**Kick-off: vacuum interrupter for the 15 kV indoor breaker**

Our switchgear customer needs a sealed vacuum interrupter, one for each pole of a new circuit breaker. Maintenance crews want a switch that needs no refilling or opening for 20 years. Plan for 5,000 a year.

**Ratings:** 15 kV, 1,200 A, 60 Hz, 25 kA breaking, 95 kV impulse and 36 kV for one minute, tested in the breaker to IEEE C37.09. Heat loss at rated current must stay under 30 W.

**Room:** the pole housing takes 125 mm diameter and 330 mm overall length. The fitter lifts the unit in by hand: 5 kg at most. Air in the housing is dry but dusty, so we want at least 125 mm of creepage outside.

**The breaker's side, already fixed:**
- Fixed terminal: a split clamp, 23.5 mm bore and 45 mm long, which needs a shoulder to sit on, and an M10 bolt tightened to 30 Nm.
- Moving terminal: a clamp of 26 mm bore on the outer 42 mm, and an M12 drive rod tightened to 40 Nm. The fitter has ordinary spanners.
- The mechanism opens the contacts by 10 mm and may overrun by 1 mm. It presses them shut with 2,000 N and can follow 2.5 mm of total contact wear.

**Duty:** 10,000 operations. A new unit, not yet connected, must hold its contacts shut with at least 100 N, so that they don't hammer in transport.

**Cost and shop:** works cost should stay under 280 dollars. We make metal-ceramic vacuum tubes. We have one vacuum furnace, loaded in batches, and can spare 30 minutes of hand work per unit.

**Design reasoning**

**What the bottle has to survive**

Four cases set the design: 25 kA in a metal-vapour arc, 95 kV across a 10 mm gap, 2,000 N through the contacts, and 40 Nm from a fitter's spanner. Air also presses on each end with about 0.101 MPa × π/4 × 102² = 830 N. The vacuum must last 20 years, so every wall joint is brazed.

**Decisions**

1. **Two plain ceramics with a metal seam between them.** Two alumina tubes, each 110 mm across, 75 mm long and 6 mm thick, give 150 mm of glazed creepage. Ribs would add creepage, but plain tubes of this length already pass the 125 mm asked, and are simpler to press and glaze. One long tube saves a seam, but then the shield needs a ledge inside the bore. The seam carries it from a copper flange.

2. **A floating vapour shield.** Arc metal would coat the ceramic, so a copper tube of 90 mm diameter and 104 mm length surrounds the contacts. Tied to one end, it would put the full voltage across the gap to the other; floating, it divides the voltage between two gaps. It stands 12.5 mm from the contacts and 12 mm from the bellows shield. A 4 mm wall would soak up more heat, but adds 2.5 × π × 84.5 × 121 mm³ of copper, or 0.72 kg, and with the other 4.3 kg uses up the 5 kg limit. The wall is 1.5 mm.

3. **Spiral contacts.** On plain discs a 25 kA arc can stay on one spot. Coils behind the contacts would spread it, but a third of a turn in three arms of 60 mm² adds about 5 micro-ohms per contact, or 14 W a pair. With 22 W already estimated, that breaks the 30 W limit. Four curved slots cost less resistance and drive the arc round the rim. The contacts are 62 × 10 mm copper-chromium, left- and right-handed so that their arms lie alike face to face. They touch on a ring between 24 and 36 mm. Steel backing discs support the arms.

4. **The bellows inside the body.** Outside the end plate it would add about 60 mm and make the bottle some 355 mm long. Inside, it uses length that the creepage already needs. Its 42 mm mean diameter gives 0.101 × π/4 × 42² = 140 N of closing force. Between its cuffs are 61 mm of folds, which shorten to 51 mm at rated stroke and lengthen to 64 mm on worn contacts. A drawn steel shield keeps droplets off it.

5. **Copper stems, stepped where something seats.** The clamps fix 23.5 and 26 mm. The smallest section is round the fixed M10 thread: 434 − 79 = 355 mm², or 3.4 A/mm². Both threads are 30 mm deep because brazing leaves the copper soft.

6. **Keep twist off the bellows.** Two flats, 22 mm across, let the fitter hold the moving stem. If he forgets, two keys in a plastic guide take the torque, and two lugs pass it to the end plate. The guide's bore, 38 mm long with 0.15 mm of play, limits tilt to about 0.23 degrees.

7. **Soft copper cups between steel and ceramic.** Cooling from 800 °C, the steel plate shrinks about 0.4 mm more in radius than the ceramic. A nickel-cobalt-iron ring would match the ceramic, but costs more. A 0.8 mm copper cup with 7.8 mm of straight wall yields instead. This choice follows the cost aim.

8. **Seal and pump in one firing.** A pumping tube means connecting and pinching off each bottle by hand. Instead, 0.5 mm dimples in the seal washers hold the stack open in the furnace. The washers are fine silver, which alone melts at 962 °C, but against the copper cups and flange it forms an alloy that melts at 780 °C, so 800 °C closes the seal and stays below the 824 °C at which the first brazes soften.

**Making 5,000 a year**

- **Ceramics:** pressed, fired, ground, glazed and metallised; an even wall and chamfered ends.
- **Cups, flange, end and bellows shields:** stamped and drawn; constant thickness and rounded bends.
- **Vapour shield:** sawn from soft tube, then rolled into its flange.
- **Washers and backing discs:** stamped from sheet; the seal washers are also dimpled.
- **End plates:** turned from 304L plate, with seats that locate their neighbours; the moving one is also milled and tapped.
- **Stems:** turned from copper bar, tapped, and silvered after brazing; the moving one is milled as well.
- **Contacts:** pressed with straight-through slots, sintered and turned.
- **Bellows:** hydroformed from 0.15 mm 316L tube.
- **Guide:** moulded in glass-filled PBT, its bore and keys broached.
- **Label:** laser-cut film.
- **Bought:** getter strip, three M3 × 6 screws and washers.

**Closing the bottle**

1. Clean and degas the pieces, with nickel on the steel braze faces.
2. Stack the fixed group: plate, stem, seal cup, end shield, backing disc, contact.
3. Stack the moving group: plate, seal cup, end shield, bellows, stem, bellows shield, backing disc, contact. A keyed plug lines up the stem's grooves with the plate's slot.
4. Roll the vapour shield into the centre flange.
5. Braze the three groups at 870 °C, then spot weld the getter to the fixed plate.
6. Stack groups, ceramics and washers between three rods; pump out and seal at 800 °C.
7. Silver the outside copper, fit and screw down the guide, and condition at high voltage. With the contacts closed, cut the wear ring into the moving stem with a hand cutter that rests on the guide, its outer edge 2.5 mm from the guide's face. Apply the label.

**Check against the brief**

| Target | Verdict |
|---|---|
| 125 × 330 mm | Met: 111 × 294.6 mm closed, 306.6 mm long at the 12 mm stop |
| 5 kg | Met: 4.3 kg |
| Creepage 125 mm | Met: 150 mm |
| Clamps and threads | Met: 23.5 mm over 45 mm, 26 mm over 42 mm (less two 5 mm grooves), M10, M12 |
| 10 mm stroke, 1 mm overrun | Met: the stem reaches the guide at 12 mm |
| 2.5 mm wear | Met: the contacts' rims, each 2 mm back, allow 4 mm, and the ring mark vanishes at 2.5 mm. A mark for the full 4 mm would vanish 4 − 2.5 = 1.5 mm too late, when the breaker no longer presses them fully and they can overheat. The ring is measured from the guide on the sealed bottle, so the brazed stack's tolerance in height doesn't shift it |
| 100 N self-closing, new | Met: 140 N, less about 9 N of hanging weight |
| 2,000 N | Not shown in the stems: 2,000 / 273 mm² = 7.3 MPa on the fixed one's collar, but the M10 bolt's preload, about 30 Nm / (0.2 × 10 mm) = 15 kN, can add 55 MPa, which is about where soft copper yields. The collar's width must be worked out with the clamp before release; the slotted contacts are to be tested |
| 30 and 40 Nm | To be tested in brazed, soft copper |
| 30 W | To be tested: 15 micro-ohms estimated, × 1,200² = 22 W |
| 25 kA, 95 kV, 36 kV | To be tested in the breaker to IEEE C37.09; the contact rims are the most stressed, at an estimated 13.5 kV/mm |
| 10,000 operations, 20 years sealed | To be tested |
| 280 dollars | Not costed; copper cups, stamped sheet and pressed slots serve it |
| 30 minutes of hand work | To be tested; batch pumping serves it |
| 5,000 a year in one furnace | Not shown: each bottle is fired twice, so batch size and cycle time must be worked out |

**Trade-offs**

- At the 12 mm stop the folds are at 0.80 of their free length. The breaker's damper must end the stroke.
- The seal washer can dissolve a little of the cup's edge. First firings must be sectioned.
- The fixed stem has no flats, so its clamp must be closed before the M10 bolt is tightened.
- Only the guide can be renewed; otherwise the bottle is replaced whole.
- An open gap under conditioning or test voltage can give X-rays, so both jobs need screening.

design.py (build123d, millimetres) builds the pieces and their assembly, and ends with product, the parts list, where each made piece names the folder of its shop programs. Its other words: bodies: what moves as one, the first standing still; joins: how the copies of a body hold; joints: a tree, each at 0 in the pose drawn; holds_by: the pair that keeps a setting, or hand, or load; stops: copies that meet at the end of a range; springs: their two ends; order: each copy with the way it comes from, and how far; show: about six seconds of the product at work; stands: false if it is held, hung or bolted down; mounted: what a wall, door or bench holds; set: formed after fitting; part_of: the larger machine; yearly: how many are made in a year; spec: the ratings, loads, sizes and flows of such a product; tools: tool points with their payload; fills: oil, gas, sand, potting or vacuum in a vessel, not drawn.

FILE: design.py
"""Vacuum interrupter for a 15 kV, 1200 A circuit breaker, fixed end up, contacts closed."""
from math import cos, degrees, radians, sin, tan

from build123d import *


BRAZE_GAP = 0.1  # on the diameter, off the shaft
EDGE = 0.5  # broken edges

# Envelope
CERAMIC_D, CERAMIC_H, CERAMIC_EDGE = 110, 75, 0.3
CERAMIC_WALL = 6
FLANGE_T = 1.2
RIM_D, RIM_T, RIM_ROUND, RIM_EDGE = 111, 1.6, 1.2, 0.3
CUP_D, CUP_FLANGE_D, CUP_H = 103.5, 109, 9.4
CUP_T, CUP_BEND = 0.8, 1.2  # soft copper grows with the plate in the furnace, and yields as it cools
CUP_BORE, COVE = CUP_D - 2 * CUP_T, CUP_BEND + CUP_T / 2
FIXED_PLATE_T, MOVING_PLATE_T = 5, 7
SHOULDER_H = RIM_T + COVE

# Filler on the ceramics' ends
WASHER_D, WASHER_BORE = CERAMIC_D - 2 * CERAMIC_EDGE, CERAMIC_D - 2 * (CERAMIC_WALL - CERAMIC_EDGE)
WASHER_T, SEAL_FOIL_T = 0.1, 0.2
SEAL_FILLET = 1.1
DIMPLES, DIMPLE_TOP, DIMPLE_H = 60, (3.2, 1.5), 0.5  # the pumping gap, until they melt

# Stems: plain rounds for the breaker's clamps
FIXED_D, FIXED_OUT = 23.5, 45
COLLAR_D, COLLAR_H = 31, 20
MOVING_D, MOVING_OUT = 26, 56
NECK_D, SPIGOT_D, STOP_D = 26, 22, 32
FIXED_THREAD, FIXED_PITCH = 10, 1.5  # ISO 261 M10 for the terminal bolt
MOVING_THREAD, MOVING_PITCH = 12, 1.75  # ISO 261 M12 for the drive rod
THREAD_DEPTH, DRILL_DEPTH = 30, 36
GROOVE_W, GROOVE_DEPTH = 5, 2.5  # one on each side, for the guide's keys
FLATS, FLAT_Z, FLAT_H = 22, 42, 10  # an ISO 691 spanner holds the stem while the rod is tightened
MARK_W, MARK_DEPTH = 0.6, 0.2  # a ring, cut on the sealed bottle, that vanishes into the guide when the contacts are worn out
GAP, STROKE, EROSION = 10, 12, 2.5  # rated gap, travel to the guide, wear that the breaker can follow

# Spiral contacts
CONTACT_D, CONTACT_T, CONTACT_ROUND = 62, 10, 2
RING_D, DISH_D = 36, 24  # the contacts touch between these diameters
DISH_DEPTH, CONTACT_FALL = 3, 2  # dish and rim stay apart on worn contacts
DISH_FLOOR_D, SOCKET_DEPTH = 22, 3
SLOTS, SLOT_W = 4, 3
SLOT_PATH = [(15, 0), (21, 50), (28, 90)]  # radius and angle along one arc
LEFT_HAND, RIGHT_HAND = -1, 1
BACKING_D, BACKING_T = 54, 2  # bears on the back of the arms

# Bellows
BELLOWS_D, BELLOWS_BORE, BELLOWS_H = 49, 35, 66
BELLOWS_PLY, BELLOWS_FOLDS = 0.15, 18
CUFF_H = 2.5  # the wide cuff is brazed in the plate's socket, the narrow one on the stem's land
BELLOWS_SEAT_D, LAND_D = BELLOWS_D + BRAZE_GAP, BELLOWS_BORE - BRAZE_GAP
LEAD_IN = 3  # cone under the land

# Shields
VAPOUR_D, VAPOUR_H, VAPOUR_T = 90, 104, 1.5
VAPOUR_CURL, CURL_ANGLE = 6, 270  # both rims are rolled in until the cut edge faces the wall
BEAD_H, BEAD_BEND = 1.5, 2.5  # rolled out above and below the centre flange's collar
SEAT_ANGLE, SEAT_DEPTH, SEAT_BEND = 30, 9, 3.7  # collar that carries the vapour shield
SHIELD_T = 0.8
END_SHIELD_D, END_SHIELD_H, END_SHIELD_BORE, END_SHIELD_FOOT_D = 90, 19, 70, 100
CURL, END_SHIELD_BEND = 5.5, 2.5
BOSS_D = END_SHIELD_D - 2 * SHIELD_T - BRAZE_GAP
HOOD_D, HOOD_H, HOOD_BEND = 54, 49, 2.5  # bellows shield; the end shield screens its cut edge
GETTER_SIZE, GETTER_AT = (24, 6, 0.3), 38

# Guide
GUIDE_D, GUIDE_H, GUIDE_FLANGE_D, GUIDE_FLANGE_T, DRAFT = 32, 38, 66, 2.5, 0.6
GUIDE_PLAY, KEY_PLAY = 0.15, 0.08  # bore and keys are broached parallel
KEYS, KEY_H, VENTS, VENT_W, VENT_DEPTH = 2, 2.2, 4, 3, 0.8
LUG_W, LUG_H, LUG_END = 4, 1.8, 31  # a push fit between the flanks of the plate's cross slot
LUG_ROOM = 0.2  # at the slot's ends and floor
SCREWS, SCREW_CIRCLE, SCREW_D, SCREW_PITCH, SCREW_L, SCREW_HOLE = 3, 57, 3, 0.5, 6, 3.4
SCREW_THREAD_DEPTH, SCREW_DRILL_DEPTH = 4, 4.8  # blind, so that the plate stays vacuum-tight
SCREW_WASHER_D, SCREW_WASHER_BORE, SCREW_WASHER_T = 7, 3.2, 0.5  # ISO 7089 M3

LABEL_W, LABEL_H, LABEL_DROP = 83, 21, 2
LABEL_T = 0.2

# Heights above the moving stem's end
SEAL_Z = MOVING_OUT + RIM_T + CUP_H
CERAMIC_Z = SEAL_Z + WASHER_T
MIDDLE_Z = CERAMIC_Z + CERAMIC_H + WASHER_T + FLANGE_T / 2
TOP_Z = 2 * MIDDLE_Z - MOVING_OUT
HEIGHT = TOP_Z + COLLAR_H + FIXED_OUT
BELLOWS_Z = MOVING_OUT + MOVING_PLATE_T - CUFF_H
HOOD_Z = BELLOWS_Z + BELLOWS_H
LAND_Z = HOOD_Z - CUFF_H
GUIDE_Z = MOVING_OUT - GUIDE_FLANGE_T
MARK_Z = GUIDE_Z - EROSION
SCREW_Z = GUIDE_Z - SCREW_WASHER_T
STOP_Z = GUIDE_Z + GUIDE_H + STROKE
BACKING_Z = MIDDLE_Z - CONTACT_T - BACKING_T
LABEL_Z = 2 * MIDDLE_Z - CERAMIC_Z - LABEL_DROP - LABEL_H
SPIGOT_H = BACKING_T + SOCKET_DEPTH

# Steps of the stems from the outer end: diameter, and where it ends
FIXED_NECK_END = HEIGHT - 2 * MIDDLE_Z + BACKING_Z
FIXED_STEPS = [(FIXED_D, FIXED_OUT), (COLLAR_D, FIXED_OUT + COLLAR_H),
               (NECK_D - BRAZE_GAP, FIXED_NECK_END), (SPIGOT_D - BRAZE_GAP, FIXED_NECK_END + SPIGOT_H)]
MOVING_STEPS = [(MOVING_D, STOP_Z), (STOP_D, LAND_Z), (LAND_D, HOOD_Z),
                (NECK_D - BRAZE_GAP, BACKING_Z), (SPIGOT_D - BRAZE_GAP, BACKING_Z + SPIGOT_H)]

SCREW_PLACES = PolarLocations(SCREW_CIRCLE / 2, SCREWS, start_angle=90).locations
STANDING = (Align.CENTER, Align.CENTER, Align.MIN)


def sheet_ring(middle_line, thickness, bend):
    """A round sheet-metal piece, from the middle line of its wall."""
    with BuildPart() as ring:
        with BuildSketch(Plane.XZ):
            with BuildLine():
                FilletPolyline(middle_line, radius=bend)
            trace(line_width=thickness)
        revolve(axis=Axis.Z)
    return ring.part


def make_insulator():
    with BuildPart() as insulator:
        with BuildSketch():
            Circle(CERAMIC_D / 2)
            Circle(CERAMIC_D / 2 - CERAMIC_WALL, mode=Mode.SUBTRACT)
        extrude(amount=CERAMIC_H)
        chamfer(insulator.edges().filter_by(GeomType.CIRCLE), CERAMIC_EDGE)
    return insulator.part


def make_braze_washer():
    with BuildPart() as washer:
        Cylinder(WASHER_D / 2, WASHER_T, align=STANDING)
        Hole(WASHER_BORE / 2)
    return washer.part


def make_seal_washer():
    """As melted: a film on the ceramic, and a fillet on each side of the cup's edge."""
    with BuildPart() as washer:
        add(make_braze_washer())
        with BuildSketch(Plane.XZ):
            for wall, way in ((CUP_D / 2, 1), (CUP_BORE / 2, -1)):
                toe, top = (wall + way * SEAL_FILLET, 0), (wall, -SEAL_FILLET)
                with BuildLine():
                    Polyline(toe, (wall, 0), top)
                    TangentArc(top, toe, tangent=(0, 1))
                make_face()
        revolve(axis=Axis.Z)
    return washer.part


def flange_line():
    angle, apart = radians(SEAT_ANGLE), (VAPOUR_T + FLANGE_T) / 2
    knee = (VAPOUR_D - VAPOUR_T) / 2 + BEAD_H + apart / cos(angle)
    collar = (VAPOUR_D + BRAZE_GAP + FLANGE_T) / 2
    return [(collar, -SEAT_DEPTH), (collar, (collar - knee) / tan(angle)), (knee, 0), (CERAMIC_D / 2, 0)]


def make_centre_flange():
    return sheet_ring(flange_line(), FLANGE_T, SEAT_BEND)


def make_vapour_shield():
    wall, end = (VAPOUR_D - VAPOUR_T) / 2, (VAPOUR_H - VAPOUR_CURL) / 2
    flank, curl = BEAD_H / tan(radians(SEAT_ANGLE)), (VAPOUR_CURL - VAPOUR_T) / 2
    beads = [point for z in (-SEAT_DEPTH - flank, 0) for point in ((wall, z - flank), (wall + BEAD_H, z), (wall, z + flank))]
    with BuildPart() as shield:
        with BuildSketch(Plane.XZ):
            with BuildLine():
                FilletPolyline((wall, -end), *beads, (wall, end), radius=BEAD_BEND)
                for way in (1, -1):
                    JernArc((wall, way * end), (0, way), curl, way * CURL_ANGLE)
            trace(line_width=VAPOUR_T)
        revolve(axis=Axis.Z)
    return shield.part


def cup_line():
    """The flange lies on the end plate, and the edge stands on the middle of the ceramic's wall."""
    waist = (CUP_D - CUP_T) / 2
    return [(waist, CUP_H), (waist, CUP_T / 2), (CUP_FLANGE_D / 2, CUP_T / 2)]


def make_seal_cup():
    return sheet_ring(cup_line(), CUP_T, CUP_BEND)


def end_shield_line():
    wall, low, high = (END_SHIELD_D - SHIELD_T) / 2, SHIELD_T / 2, END_SHIELD_H - SHIELD_T / 2
    lip, sunk = wall - CURL, high - CURL  # the cut edge lies behind the curl
    return [(END_SHIELD_BORE / 2, sunk), (lip, sunk), (lip, high), (wall, high),
            (wall, low), (END_SHIELD_FOOT_D / 2, low)]


def make_end_shield():
    return sheet_ring(end_shield_line(), SHIELD_T, END_SHIELD_BEND)


def hood_line():
    wall = (HOOD_D - SHIELD_T) / 2
    return [(NECK_D / 2, SHIELD_T / 2), (wall, SHIELD_T / 2), (wall, SHIELD_T - HOOD_H)]


def make_bellows_shield():
    return sheet_ring(hood_line(), SHIELD_T, HOOD_BEND)


def end_plate(thickness, bore):
    """A disc with a thin round rim, a cove in which the seal cup nests, and a boss that centres the end shield."""
    with BuildPart() as plate:
        with BuildSketch(Plane.XZ):
            with BuildLine():
                rim, cup, boss = RIM_D / 2, (CUP_BORE - BRAZE_GAP) / 2, BOSS_D / 2
                FilletPolyline((0, 0), (rim, 0), (rim, RIM_T), (cup + COVE, RIM_T), radius=[RIM_ROUND, RIM_EDGE])
                RadiusArc((cup + COVE, RIM_T), (cup, SHOULDER_H), COVE)
                Polyline((cup, SHOULDER_H), (boss, SHOULDER_H), (boss, thickness), (0, thickness), (0, 0))
            make_face()
        revolve(axis=Axis.Z)
        Hole(bore / 2)
    return plate.part


def make_fixed_end_plate():
    return end_plate(FIXED_PLATE_T, NECK_D)


def make_moving_end_plate():
    with BuildPart() as plate:
        add(end_plate(MOVING_PLATE_T, GUIDE_D))
        chamfer(plate.edges().filter_by(GeomType.CIRCLE).group_by(Axis.Z)[0].sort_by(SortBy.RADIUS)[0], EDGE)
        with Locations((0, 0, MOVING_PLATE_T)):
            Hole(BELLOWS_SEAT_D / 2, CUFF_H)
        with BuildSketch():
            SlotOverall(2 * (LUG_END + LUG_ROOM), LUG_W)
        extrude(amount=LUG_H + LUG_ROOM, mode=Mode.SUBTRACT)
        with Locations(SCREW_PLACES):
            Hole(SCREW_D / 2, SCREW_THREAD_DEPTH)
            Hole((SCREW_D - SCREW_PITCH) / 2, SCREW_DRILL_DEPTH)
    return plate.part


def stem(steps, thread, pitch):
    """A stepped copper rod, tapped at its outer end."""
    with BuildPart() as rod:
        start = 0
        for diameter, end in steps:
            with Locations((0, 0, start)):
                Cylinder(diameter / 2, end - start, align=STANDING)
            start = end
        rims = rod.edges().filter_by(GeomType.CIRCLE).group_by(Axis.Z)
        chamfer([*rims[0], rims[1].sort_by(SortBy.RADIUS)[-1], *rims[-1]], EDGE)
        with Locations(Rot(180, 0, 0)):
            CounterSinkHole(thread / 2, thread / 2 + EDGE, THREAD_DEPTH, 90)
            Hole((thread - pitch) / 2, DRILL_DEPTH)
    return rod.part


def make_fixed_stem():
    return stem(FIXED_STEPS, FIXED_THREAD, FIXED_PITCH)


def make_moving_stem():
    with BuildPart() as rod:
        add(stem(MOVING_STEPS, MOVING_THREAD, MOVING_PITCH))
        with Locations((0, 0, LAND_Z - LEAD_IN)):
            Cone(STOP_D / 2, LAND_D / 2, LEAD_IN, align=STANDING)
        with BuildSketch(Plane.XY.offset(MARK_Z)):
            Circle(STOP_D / 2)
            Circle(MOVING_D / 2 - MARK_DEPTH, mode=Mode.SUBTRACT)
        extrude(amount=MARK_W, mode=Mode.SUBTRACT)
        for side in (Plane.YZ, Plane.YZ.rotated((0, 0, 180))):
            with BuildSketch(side.offset(MOVING_D / 2 - GROOVE_DEPTH)):
                SlotCenterPoint((0, STOP_Z / 2), (0, STOP_Z + EDGE), GROOVE_W)
            with BuildSketch(side.offset(FLATS / 2)), Locations((0, FLAT_Z + FLAT_H / 2)):
                Rectangle(MOVING_D, FLAT_H)
            extrude(amount=STOP_D / 2, mode=Mode.SUBTRACT)
    return rod.part


def spiral_slots(hand):
    path = [(r * cos(radians(angle)), hand * r * sin(radians(angle))) for r, angle in SLOT_PATH]
    with BuildSketch() as slots, PolarLocations(0, SLOTS):
        SlotArc(Edge.make_three_point_arc(*path), SLOT_W)
        SlotCenterPoint((0, hand * CONTACT_D / 2), path[-1], SLOT_W)  # blunts the arm's tip
    return slots.sketch


def contact_section():
    floor = CONTACT_T - DISH_DEPTH
    with BuildSketch() as section:
        Polygon((0, 0), (CONTACT_D / 2, 0), (CONTACT_D / 2, CONTACT_T - CONTACT_FALL), (RING_D / 2, CONTACT_T),
                (DISH_D / 2, CONTACT_T), (DISH_FLOOR_D / 2, floor), (0, floor), align=None)
        fillet(section.vertices().group_by(Axis.X)[-1], CONTACT_ROUND)
    return section.sketch


def contact(hand):
    """Face to face, at any angle to each other, the two hands drive the arc the same way round the rim."""
    with BuildPart() as disc:
        with BuildSketch(Plane.XZ):
            add(contact_section())
        revolve(axis=Axis.Z)
        Cylinder(SPIGOT_D / 2, SOCKET_DEPTH, align=STANDING, mode=Mode.SUBTRACT)
        extrude(spiral_slots(hand), CONTACT_T, mode=Mode.SUBTRACT)
    return disc.part


def make_fixed_contact():
    return contact(LEFT_HAND)


def make_moving_contact():
    return contact(RIGHT_HAND)


def make_backing_disc():
    with BuildPart() as disc:
        Cylinder(BACKING_D / 2, BACKING_T, align=STANDING)
        Hole(SPIGOT_D / 2)
    return disc.part


def make_bellows():
    with BuildPart() as bellows:  # the room that its folds and two cuffs take
        Cylinder(BELLOWS_D / 2, BELLOWS_H, align=STANDING)
        Hole(BELLOWS_BORE / 2)
    return bellows.part


def guide_bore():
    """Round, with air grooves, and two opposed keys that keep twist off the bellows."""
    radius = (MOVING_D + GUIDE_PLAY) / 2
    with BuildSketch() as bore:
        Circle(radius)
        with PolarLocations(radius, VENTS, start_angle=45):
            RectangleRounded(2 * VENT_DEPTH, VENT_W, EDGE)
        with PolarLocations(radius, KEYS):
            RectangleRounded(2 * KEY_H, GROOVE_W - KEY_PLAY, EDGE, mode=Mode.SUBTRACT)
    return bore.sketch


def make_guide_bush():
    seat = Plane.XY.offset(GUIDE_FLANGE_T)
    with BuildPart() as bush:
        Cylinder(GUIDE_FLANGE_D / 2, GUIDE_FLANGE_T, align=STANDING)
        with BuildSketch(seat):
            Circle(GUIDE_D / 2)
        extrude(amount=GUIDE_H - GUIDE_FLANGE_T, taper=DRAFT)
        fillet(bush.edges().filter_by(GeomType.CIRCLE).group_by(Axis.Z)[1].sort_by(SortBy.RADIUS)[0], EDGE)
        with BuildSketch(seat):  # two lugs pass the keys' torque into the plate
            SlotOverall(2 * LUG_END, LUG_W)
        extrude(amount=LUG_H)
        extrude(guide_bore(), GUIDE_H, mode=Mode.SUBTRACT)
        with Locations(SCREW_PLACES):
            Hole(SCREW_HOLE / 2)
    return bush.part


def make_screw():
    with BuildPart() as screw:  # ISO 7380 M3
        with BuildSketch(Plane.XZ):
            with BuildLine():
                Polyline((1.2, 1.65), (0, 1.65), (0, -SCREW_L), (SCREW_D / 2, -SCREW_L),
                         (SCREW_D / 2, 0), (2.85, 0), (2.85, 0.3))
                RadiusArc((1.2, 1.65), (2.85, 0.3), 3)
            make_face()
        revolve(axis=Axis.Z)
        with BuildSketch(Plane.XY.offset(1.65)):
            RegularPolygon(1, 6, major_radius=False)
        extrude(amount=-1, mode=Mode.SUBTRACT)
    return screw.part


def make_screw_washer():
    with BuildPart() as washer:
        Cylinder(SCREW_WASHER_D / 2, SCREW_WASHER_T, align=STANDING)
        Hole(SCREW_WASHER_BORE / 2)
    return washer.part


def make_getter():
    with BuildPart() as getter:
        Box(*GETTER_SIZE, align=STANDING)
    return getter.part


def make_label():
    wrap = degrees(2 * LABEL_W / (CERAMIC_D + LABEL_T))
    with BuildPart() as label:
        with BuildSketch():
            with BuildLine():
                CenterArc((0, 0), (CERAMIC_D + LABEL_T) / 2, -90 - wrap / 2, wrap)
            trace(line_width=LABEL_T)
        extrude(amount=LABEL_H)
    return label.part


def both_ends(z):
    """A place in the lower half, and its twin in the upper half."""
    return [Location((0, 0, z)), Location((0, 0, 2 * MIDDLE_Z - z), (180, 0, 0))]


if __name__ == "__main__":
    insulator, seal_cup, end_shield = make_insulator(), make_seal_cup(), make_end_shield()
    washer, seal_washer, backing_disc = make_braze_washer(), make_seal_washer(), make_backing_disc()
    screw, screw_washer = make_screw(), make_screw_washer()
    assembly = Compound(children=[
        *[place * insulator for place in both_ends(CERAMIC_Z)],  # Insulator
        *[place * washer for place in both_ends(CERAMIC_Z + CERAMIC_H)],  # Braze washer
        *[place * seal_washer for place in both_ends(SEAL_Z)],  # Seal washer
        *[place * seal_cup for place in both_ends(MOVING_OUT + RIM_T)],  # Seal cup
        *[place * end_shield for place in both_ends(MOVING_OUT + SHOULDER_H)],  # End shield
        *[place * backing_disc for place in both_ends(BACKING_Z)],  # Backing disc
        Location((0, 0, MIDDLE_Z)) * make_centre_flange(),  # Centre flange-1
        Location((0, 0, MIDDLE_Z)) * make_vapour_shield(),  # Vapour shield-1
        Location((0, 0, TOP_Z), (180, 0, 0)) * make_fixed_end_plate(),  # Fixed end plate-1
        Location((0, 0, HEIGHT), (180, 0, 0)) * make_fixed_stem(),  # Fixed stem-1
        Location((0, 0, MIDDLE_Z + CONTACT_T), (180, 0, 0)) * make_fixed_contact(),  # Fixed contact-1
        Location((0, GETTER_AT, TOP_Z - FIXED_PLATE_T), (180, 0, 0)) * make_getter(),  # Getter-1
        Location((0, 0, MOVING_OUT)) * make_moving_end_plate(),  # Moving end plate-1
        Location((0, 0, 0)) * make_moving_stem(),  # Moving stem-1
        Location((0, 0, MIDDLE_Z - CONTACT_T)) * make_moving_contact(),  # Moving contact-1
        Location((0, 0, BELLOWS_Z)) * make_bellows(),  # Bellows-1
        Location((0, 0, HOOD_Z)) * make_bellows_shield(),  # Bellows shield-1
        Location((0, 0, GUIDE_Z)) * make_guide_bush(),  # Guide bush-1
        *[place * Location((0, 0, SCREW_Z)) * screw_washer for place in SCREW_PLACES],  # Screw washer
        *[place * Location((0, 0, SCREW_Z), (180, 0, 0)) * screw for place in SCREW_PLACES],  # Screw
        Location((0, 0, LABEL_Z)) * make_label(),  # Label-1
    ])

ABOVE, BELOW = [0, 0, 1], [0, 0, -1]
product = {
    "name": "Vacuum interrupter 15 kV 1200 A",
    "yearly": 5000,
    "part_of": "vacuum circuit breaker",
    "stands": False,
    "mounted": ["Fixed stem-1"],
    "pieces": {
        "Insulator": {"folder": "insulator", "material": "ceramic Al2O3", "finish": "#eef2f8 glaze"},
        "Braze washer": {"folder": "braze_washer", "material": "fine silver", "finish": "#d4d1c0 silver"},
        "Seal washer": {"folder": "seal_washer", "material": "fine silver", "finish": "#d4d1c0 silver", "set": True},
        "Seal cup": {"folder": "seal_cup", "material": "copper OFHC", "finish": "#d4d1c0 silver"},
        "End shield": {"folder": "end_shield", "material": "stainless steel 304L", "finish": "stainless steel"},
        "Backing disc": {"folder": "backing_disc", "material": "stainless steel 304L", "finish": "stainless steel"},
        "Centre flange": {"folder": "centre_flange", "material": "copper OFHC", "finish": "#d4d1c0 silver"},
        "Vapour shield": {"folder": "vapour_shield", "material": "copper OFHC", "finish": "copper", "set": True},
        "Fixed end plate": {"folder": "fixed_end_plate", "material": "stainless steel 304L", "finish": "stainless steel"},
        "Fixed stem": {"folder": "fixed_stem", "material": "copper OFHC", "finish": "#d4d1c0 silver"},
        "Fixed contact": {"folder": "fixed_contact", "material": "copper-chromium contact", "finish": "copper"},
        "Moving end plate": {"folder": "moving_end_plate", "material": "stainless steel 304L", "finish": "stainless steel"},
        "Moving stem": {"folder": "moving_stem", "material": "copper OFHC", "finish": "#d4d1c0 silver"},
        "Moving contact": {"folder": "moving_contact", "material": "copper-chromium contact", "finish": "copper"},
        "Bellows": {"folder": "bellows", "material": "stainless steel 316L", "finish": "stainless steel"},
        "Bellows shield": {"folder": "bellows_shield", "material": "stainless steel 304L", "finish": "stainless steel"},
        "Guide bush": {"folder": "guide_bush", "material": "PBT-GF30 V0", "finish": "black plastic"},
        "Label": {"folder": "label", "material": "polyester film", "finish": "#fcd00c plastic"},
        "Getter": {"bought": "zirconium alloy getter on nickel strip 24 x 6 x 0.3", "material": "nickel alloy 200",
                   "finish": "nickel", "grams": 0.4},
        "Screw": {"bought": "ISO7380 M3x6", "material": "stainless steel 304", "finish": "stainless steel"},
        "Screw washer": {"bought": "ISO7089 M3", "material": "stainless steel 304", "finish": "stainless steel"},
    },
    "bodies": {
        "bottle": ["Fixed stem-1"],
        "electrode": ["Moving stem-1", "Bellows shield-1", "Backing disc-1", "Moving contact-1"],
    },
    "joins": [
        # First firing, of the three groups: Ag58Cu32Pd10 at 870 C, solid to 824 C; its wire is not drawn
        ["Fixed stem-1", "Fixed end plate-1", "braze"],
        ["End shield-2", "Fixed end plate-1", "braze"],
        ["Seal cup-2", "Fixed end plate-1", "braze"],
        ["Backing disc-2", "Fixed stem-1", "braze"],
        ["Fixed contact-1", "Fixed stem-1", "braze"], ["Fixed contact-1", "Backing disc-2", "braze"],
        ["End shield-1", "Moving end plate-1", "braze"],
        ["Seal cup-1", "Moving end plate-1", "braze"],
        ["Bellows-1", "Moving end plate-1", "braze"],
        ["Bellows shield-1", "Moving stem-1", "braze"],
        ["Backing disc-1", "Moving stem-1", "braze"],
        ["Moving contact-1", "Moving stem-1", "braze"], ["Moving contact-1", "Backing disc-1", "braze"],
        ["Vapour shield-1", "Centre flange-1", "braze"],
        # Second firing, at 800 C, which seals the bottle: each pair is one joint, in which the washer melts
        ["Seal cup-1", "Seal washer-1", "braze"], ["Seal washer-1", "Insulator-1", "braze"],
        ["Seal cup-2", "Seal washer-2", "braze"], ["Seal washer-2", "Insulator-2", "braze"],
        ["Centre flange-1", "Braze washer-1", "braze"], ["Braze washer-1", "Insulator-1", "braze"],
        ["Centre flange-1", "Braze washer-2", "braze"], ["Braze washer-2", "Insulator-2", "braze"],
        ["Getter-1", "Fixed end plate-1", "weld"],  # spot welds
        *[[f"Screw-{k + 1}", "Moving end plate-1", "glue"] for k in range(SCREWS)],  # threadlocker, at 0.2 Nm
        ["Label-1", "Insulator-2", "glue"],
    ],
    # Air pressure holds the loose bottle closed; the breaker drives it, latches it and stops it at GAP.
    # The range is that of new contacts: worn ones close by up to EROSION further
    "joints": [{"name": "stroke", "type": "slide", "on": "bottle", "moves": "electrode", "at": [0, 0, MOVING_OUT],
                "axis": BELOW, "range": [0, STROKE], "holds_by": "load"}],
    "stops": [{"joint": "stroke", "at": 0, "between": ["Moving contact-1", "Fixed contact-1"]},
              {"joint": "stroke", "at": STROKE, "between": ["Moving stem-1", "Guide bush-1"]}],
    "springs": [{"copy": "Bellows-1", "from": ["bottle", [0, 0, BELLOWS_Z]], "to": ["electrode", [0, 0, HOOD_Z]]}],
    "fills": [{"in": "Insulator-1", "of": "vacuum", "litres": 0.9}],
    "order": [
        # Each group is brazed by itself in an open jig, the end groups contact upward, and is then one piece.
        # A keyed plug in the guide's place centres the moving stem, and lines up its grooves with the plate's slot
        {"group": "fixed end", "steps": [
            {"put": ["Fixed end plate-1"]},
            {"put": ["Fixed stem-1"], "from": ABOVE, "travel": 100},
            {"put": ["Seal cup-2"], "from": BELOW, "travel": 100},
            {"put": ["End shield-2"], "from": BELOW, "travel": 100},
            {"put": ["Backing disc-2"], "from": BELOW, "travel": 20},
            {"put": ["Fixed contact-1"], "from": BELOW, "travel": 20},
            {"put": ["Getter-1"], "path": [[0, -10, 0], [0, 0, -30], [0, 50, 0]]}]},  # after the first firing
        {"group": "moving end", "steps": [
            {"put": ["Moving end plate-1"]},
            {"put": ["Seal cup-1"], "from": ABOVE, "travel": 20},
            {"put": ["End shield-1"], "from": ABOVE, "travel": 20},
            {"put": ["Bellows-1"], "from": ABOVE, "travel": 30},
            {"put": ["Moving stem-1"], "from": ABOVE, "travel": 130},
            {"put": ["Bellows shield-1"], "from": ABOVE, "travel": 60},
            {"put": ["Backing disc-1"], "from": ABOVE, "travel": 20},
            {"put": ["Moving contact-1"], "from": ABOVE, "travel": 20}]},
        {"group": "shield", "steps": [
            {"put": ["Centre flange-1"]},
            {"put": ["Vapour shield-1"], "from": ABOVE, "travel": 60}]},
        # The stack stands in a jig that carries the moving stem, and centres all layers between three upright rods.
        # In the vacuum furnace it is pumped out between the seal washers' dimples, and sinks shut when they melt
        {"put": ["@moving end"]},
        *[{"put": [copy], "from": ABOVE, "travel": 90} for copy in (
            "Seal washer-1", "Insulator-1", "Braze washer-1", "@shield",
            "Braze washer-2", "Insulator-2", "Seal washer-2", "@fixed end")],
        {"put": ["Guide bush-1"], "from": BELOW, "travel": 100},
        {"put": ["Screw washer-1", "Screw washer-2", "Screw washer-3"], "from": BELOW, "travel": 70},
        {"put": ["Screw-1", "Screw-2", "Screw-3"], "from": BELOW, "travel": 70},
        {"put": ["Label-1"], "from": [0, -1, 0], "travel": 30},
    ],
    "show": [{"move": {"stroke": GAP}, "seconds": 1.5}, {"move": {"stroke": 0}, "seconds": 1.5}] * 2,
    "spec": {
        "volts": 15000, "amps": 1200, "hz": 60, "ka": 25, "bil_kv": 95, "watts_lost": 22,
        "size": [RIM_D, RIM_D, HEIGHT], "grams": 4300,
        "mates": [["Fixed stem-1", "M10"], ["Moving stem-1", "M12"]],
        "swap": {"pull": ABOVE, "grip": "Fixed stem-1", "release": "terminal clamps and drive rod",
                 "live": False, "tools": True},
        "loads": [{"on": "Moving stem-1", "newtons": 2000, "way": ABOVE, "at": [0, 0, 0]}],  # the breaker's contact spring
    },
}
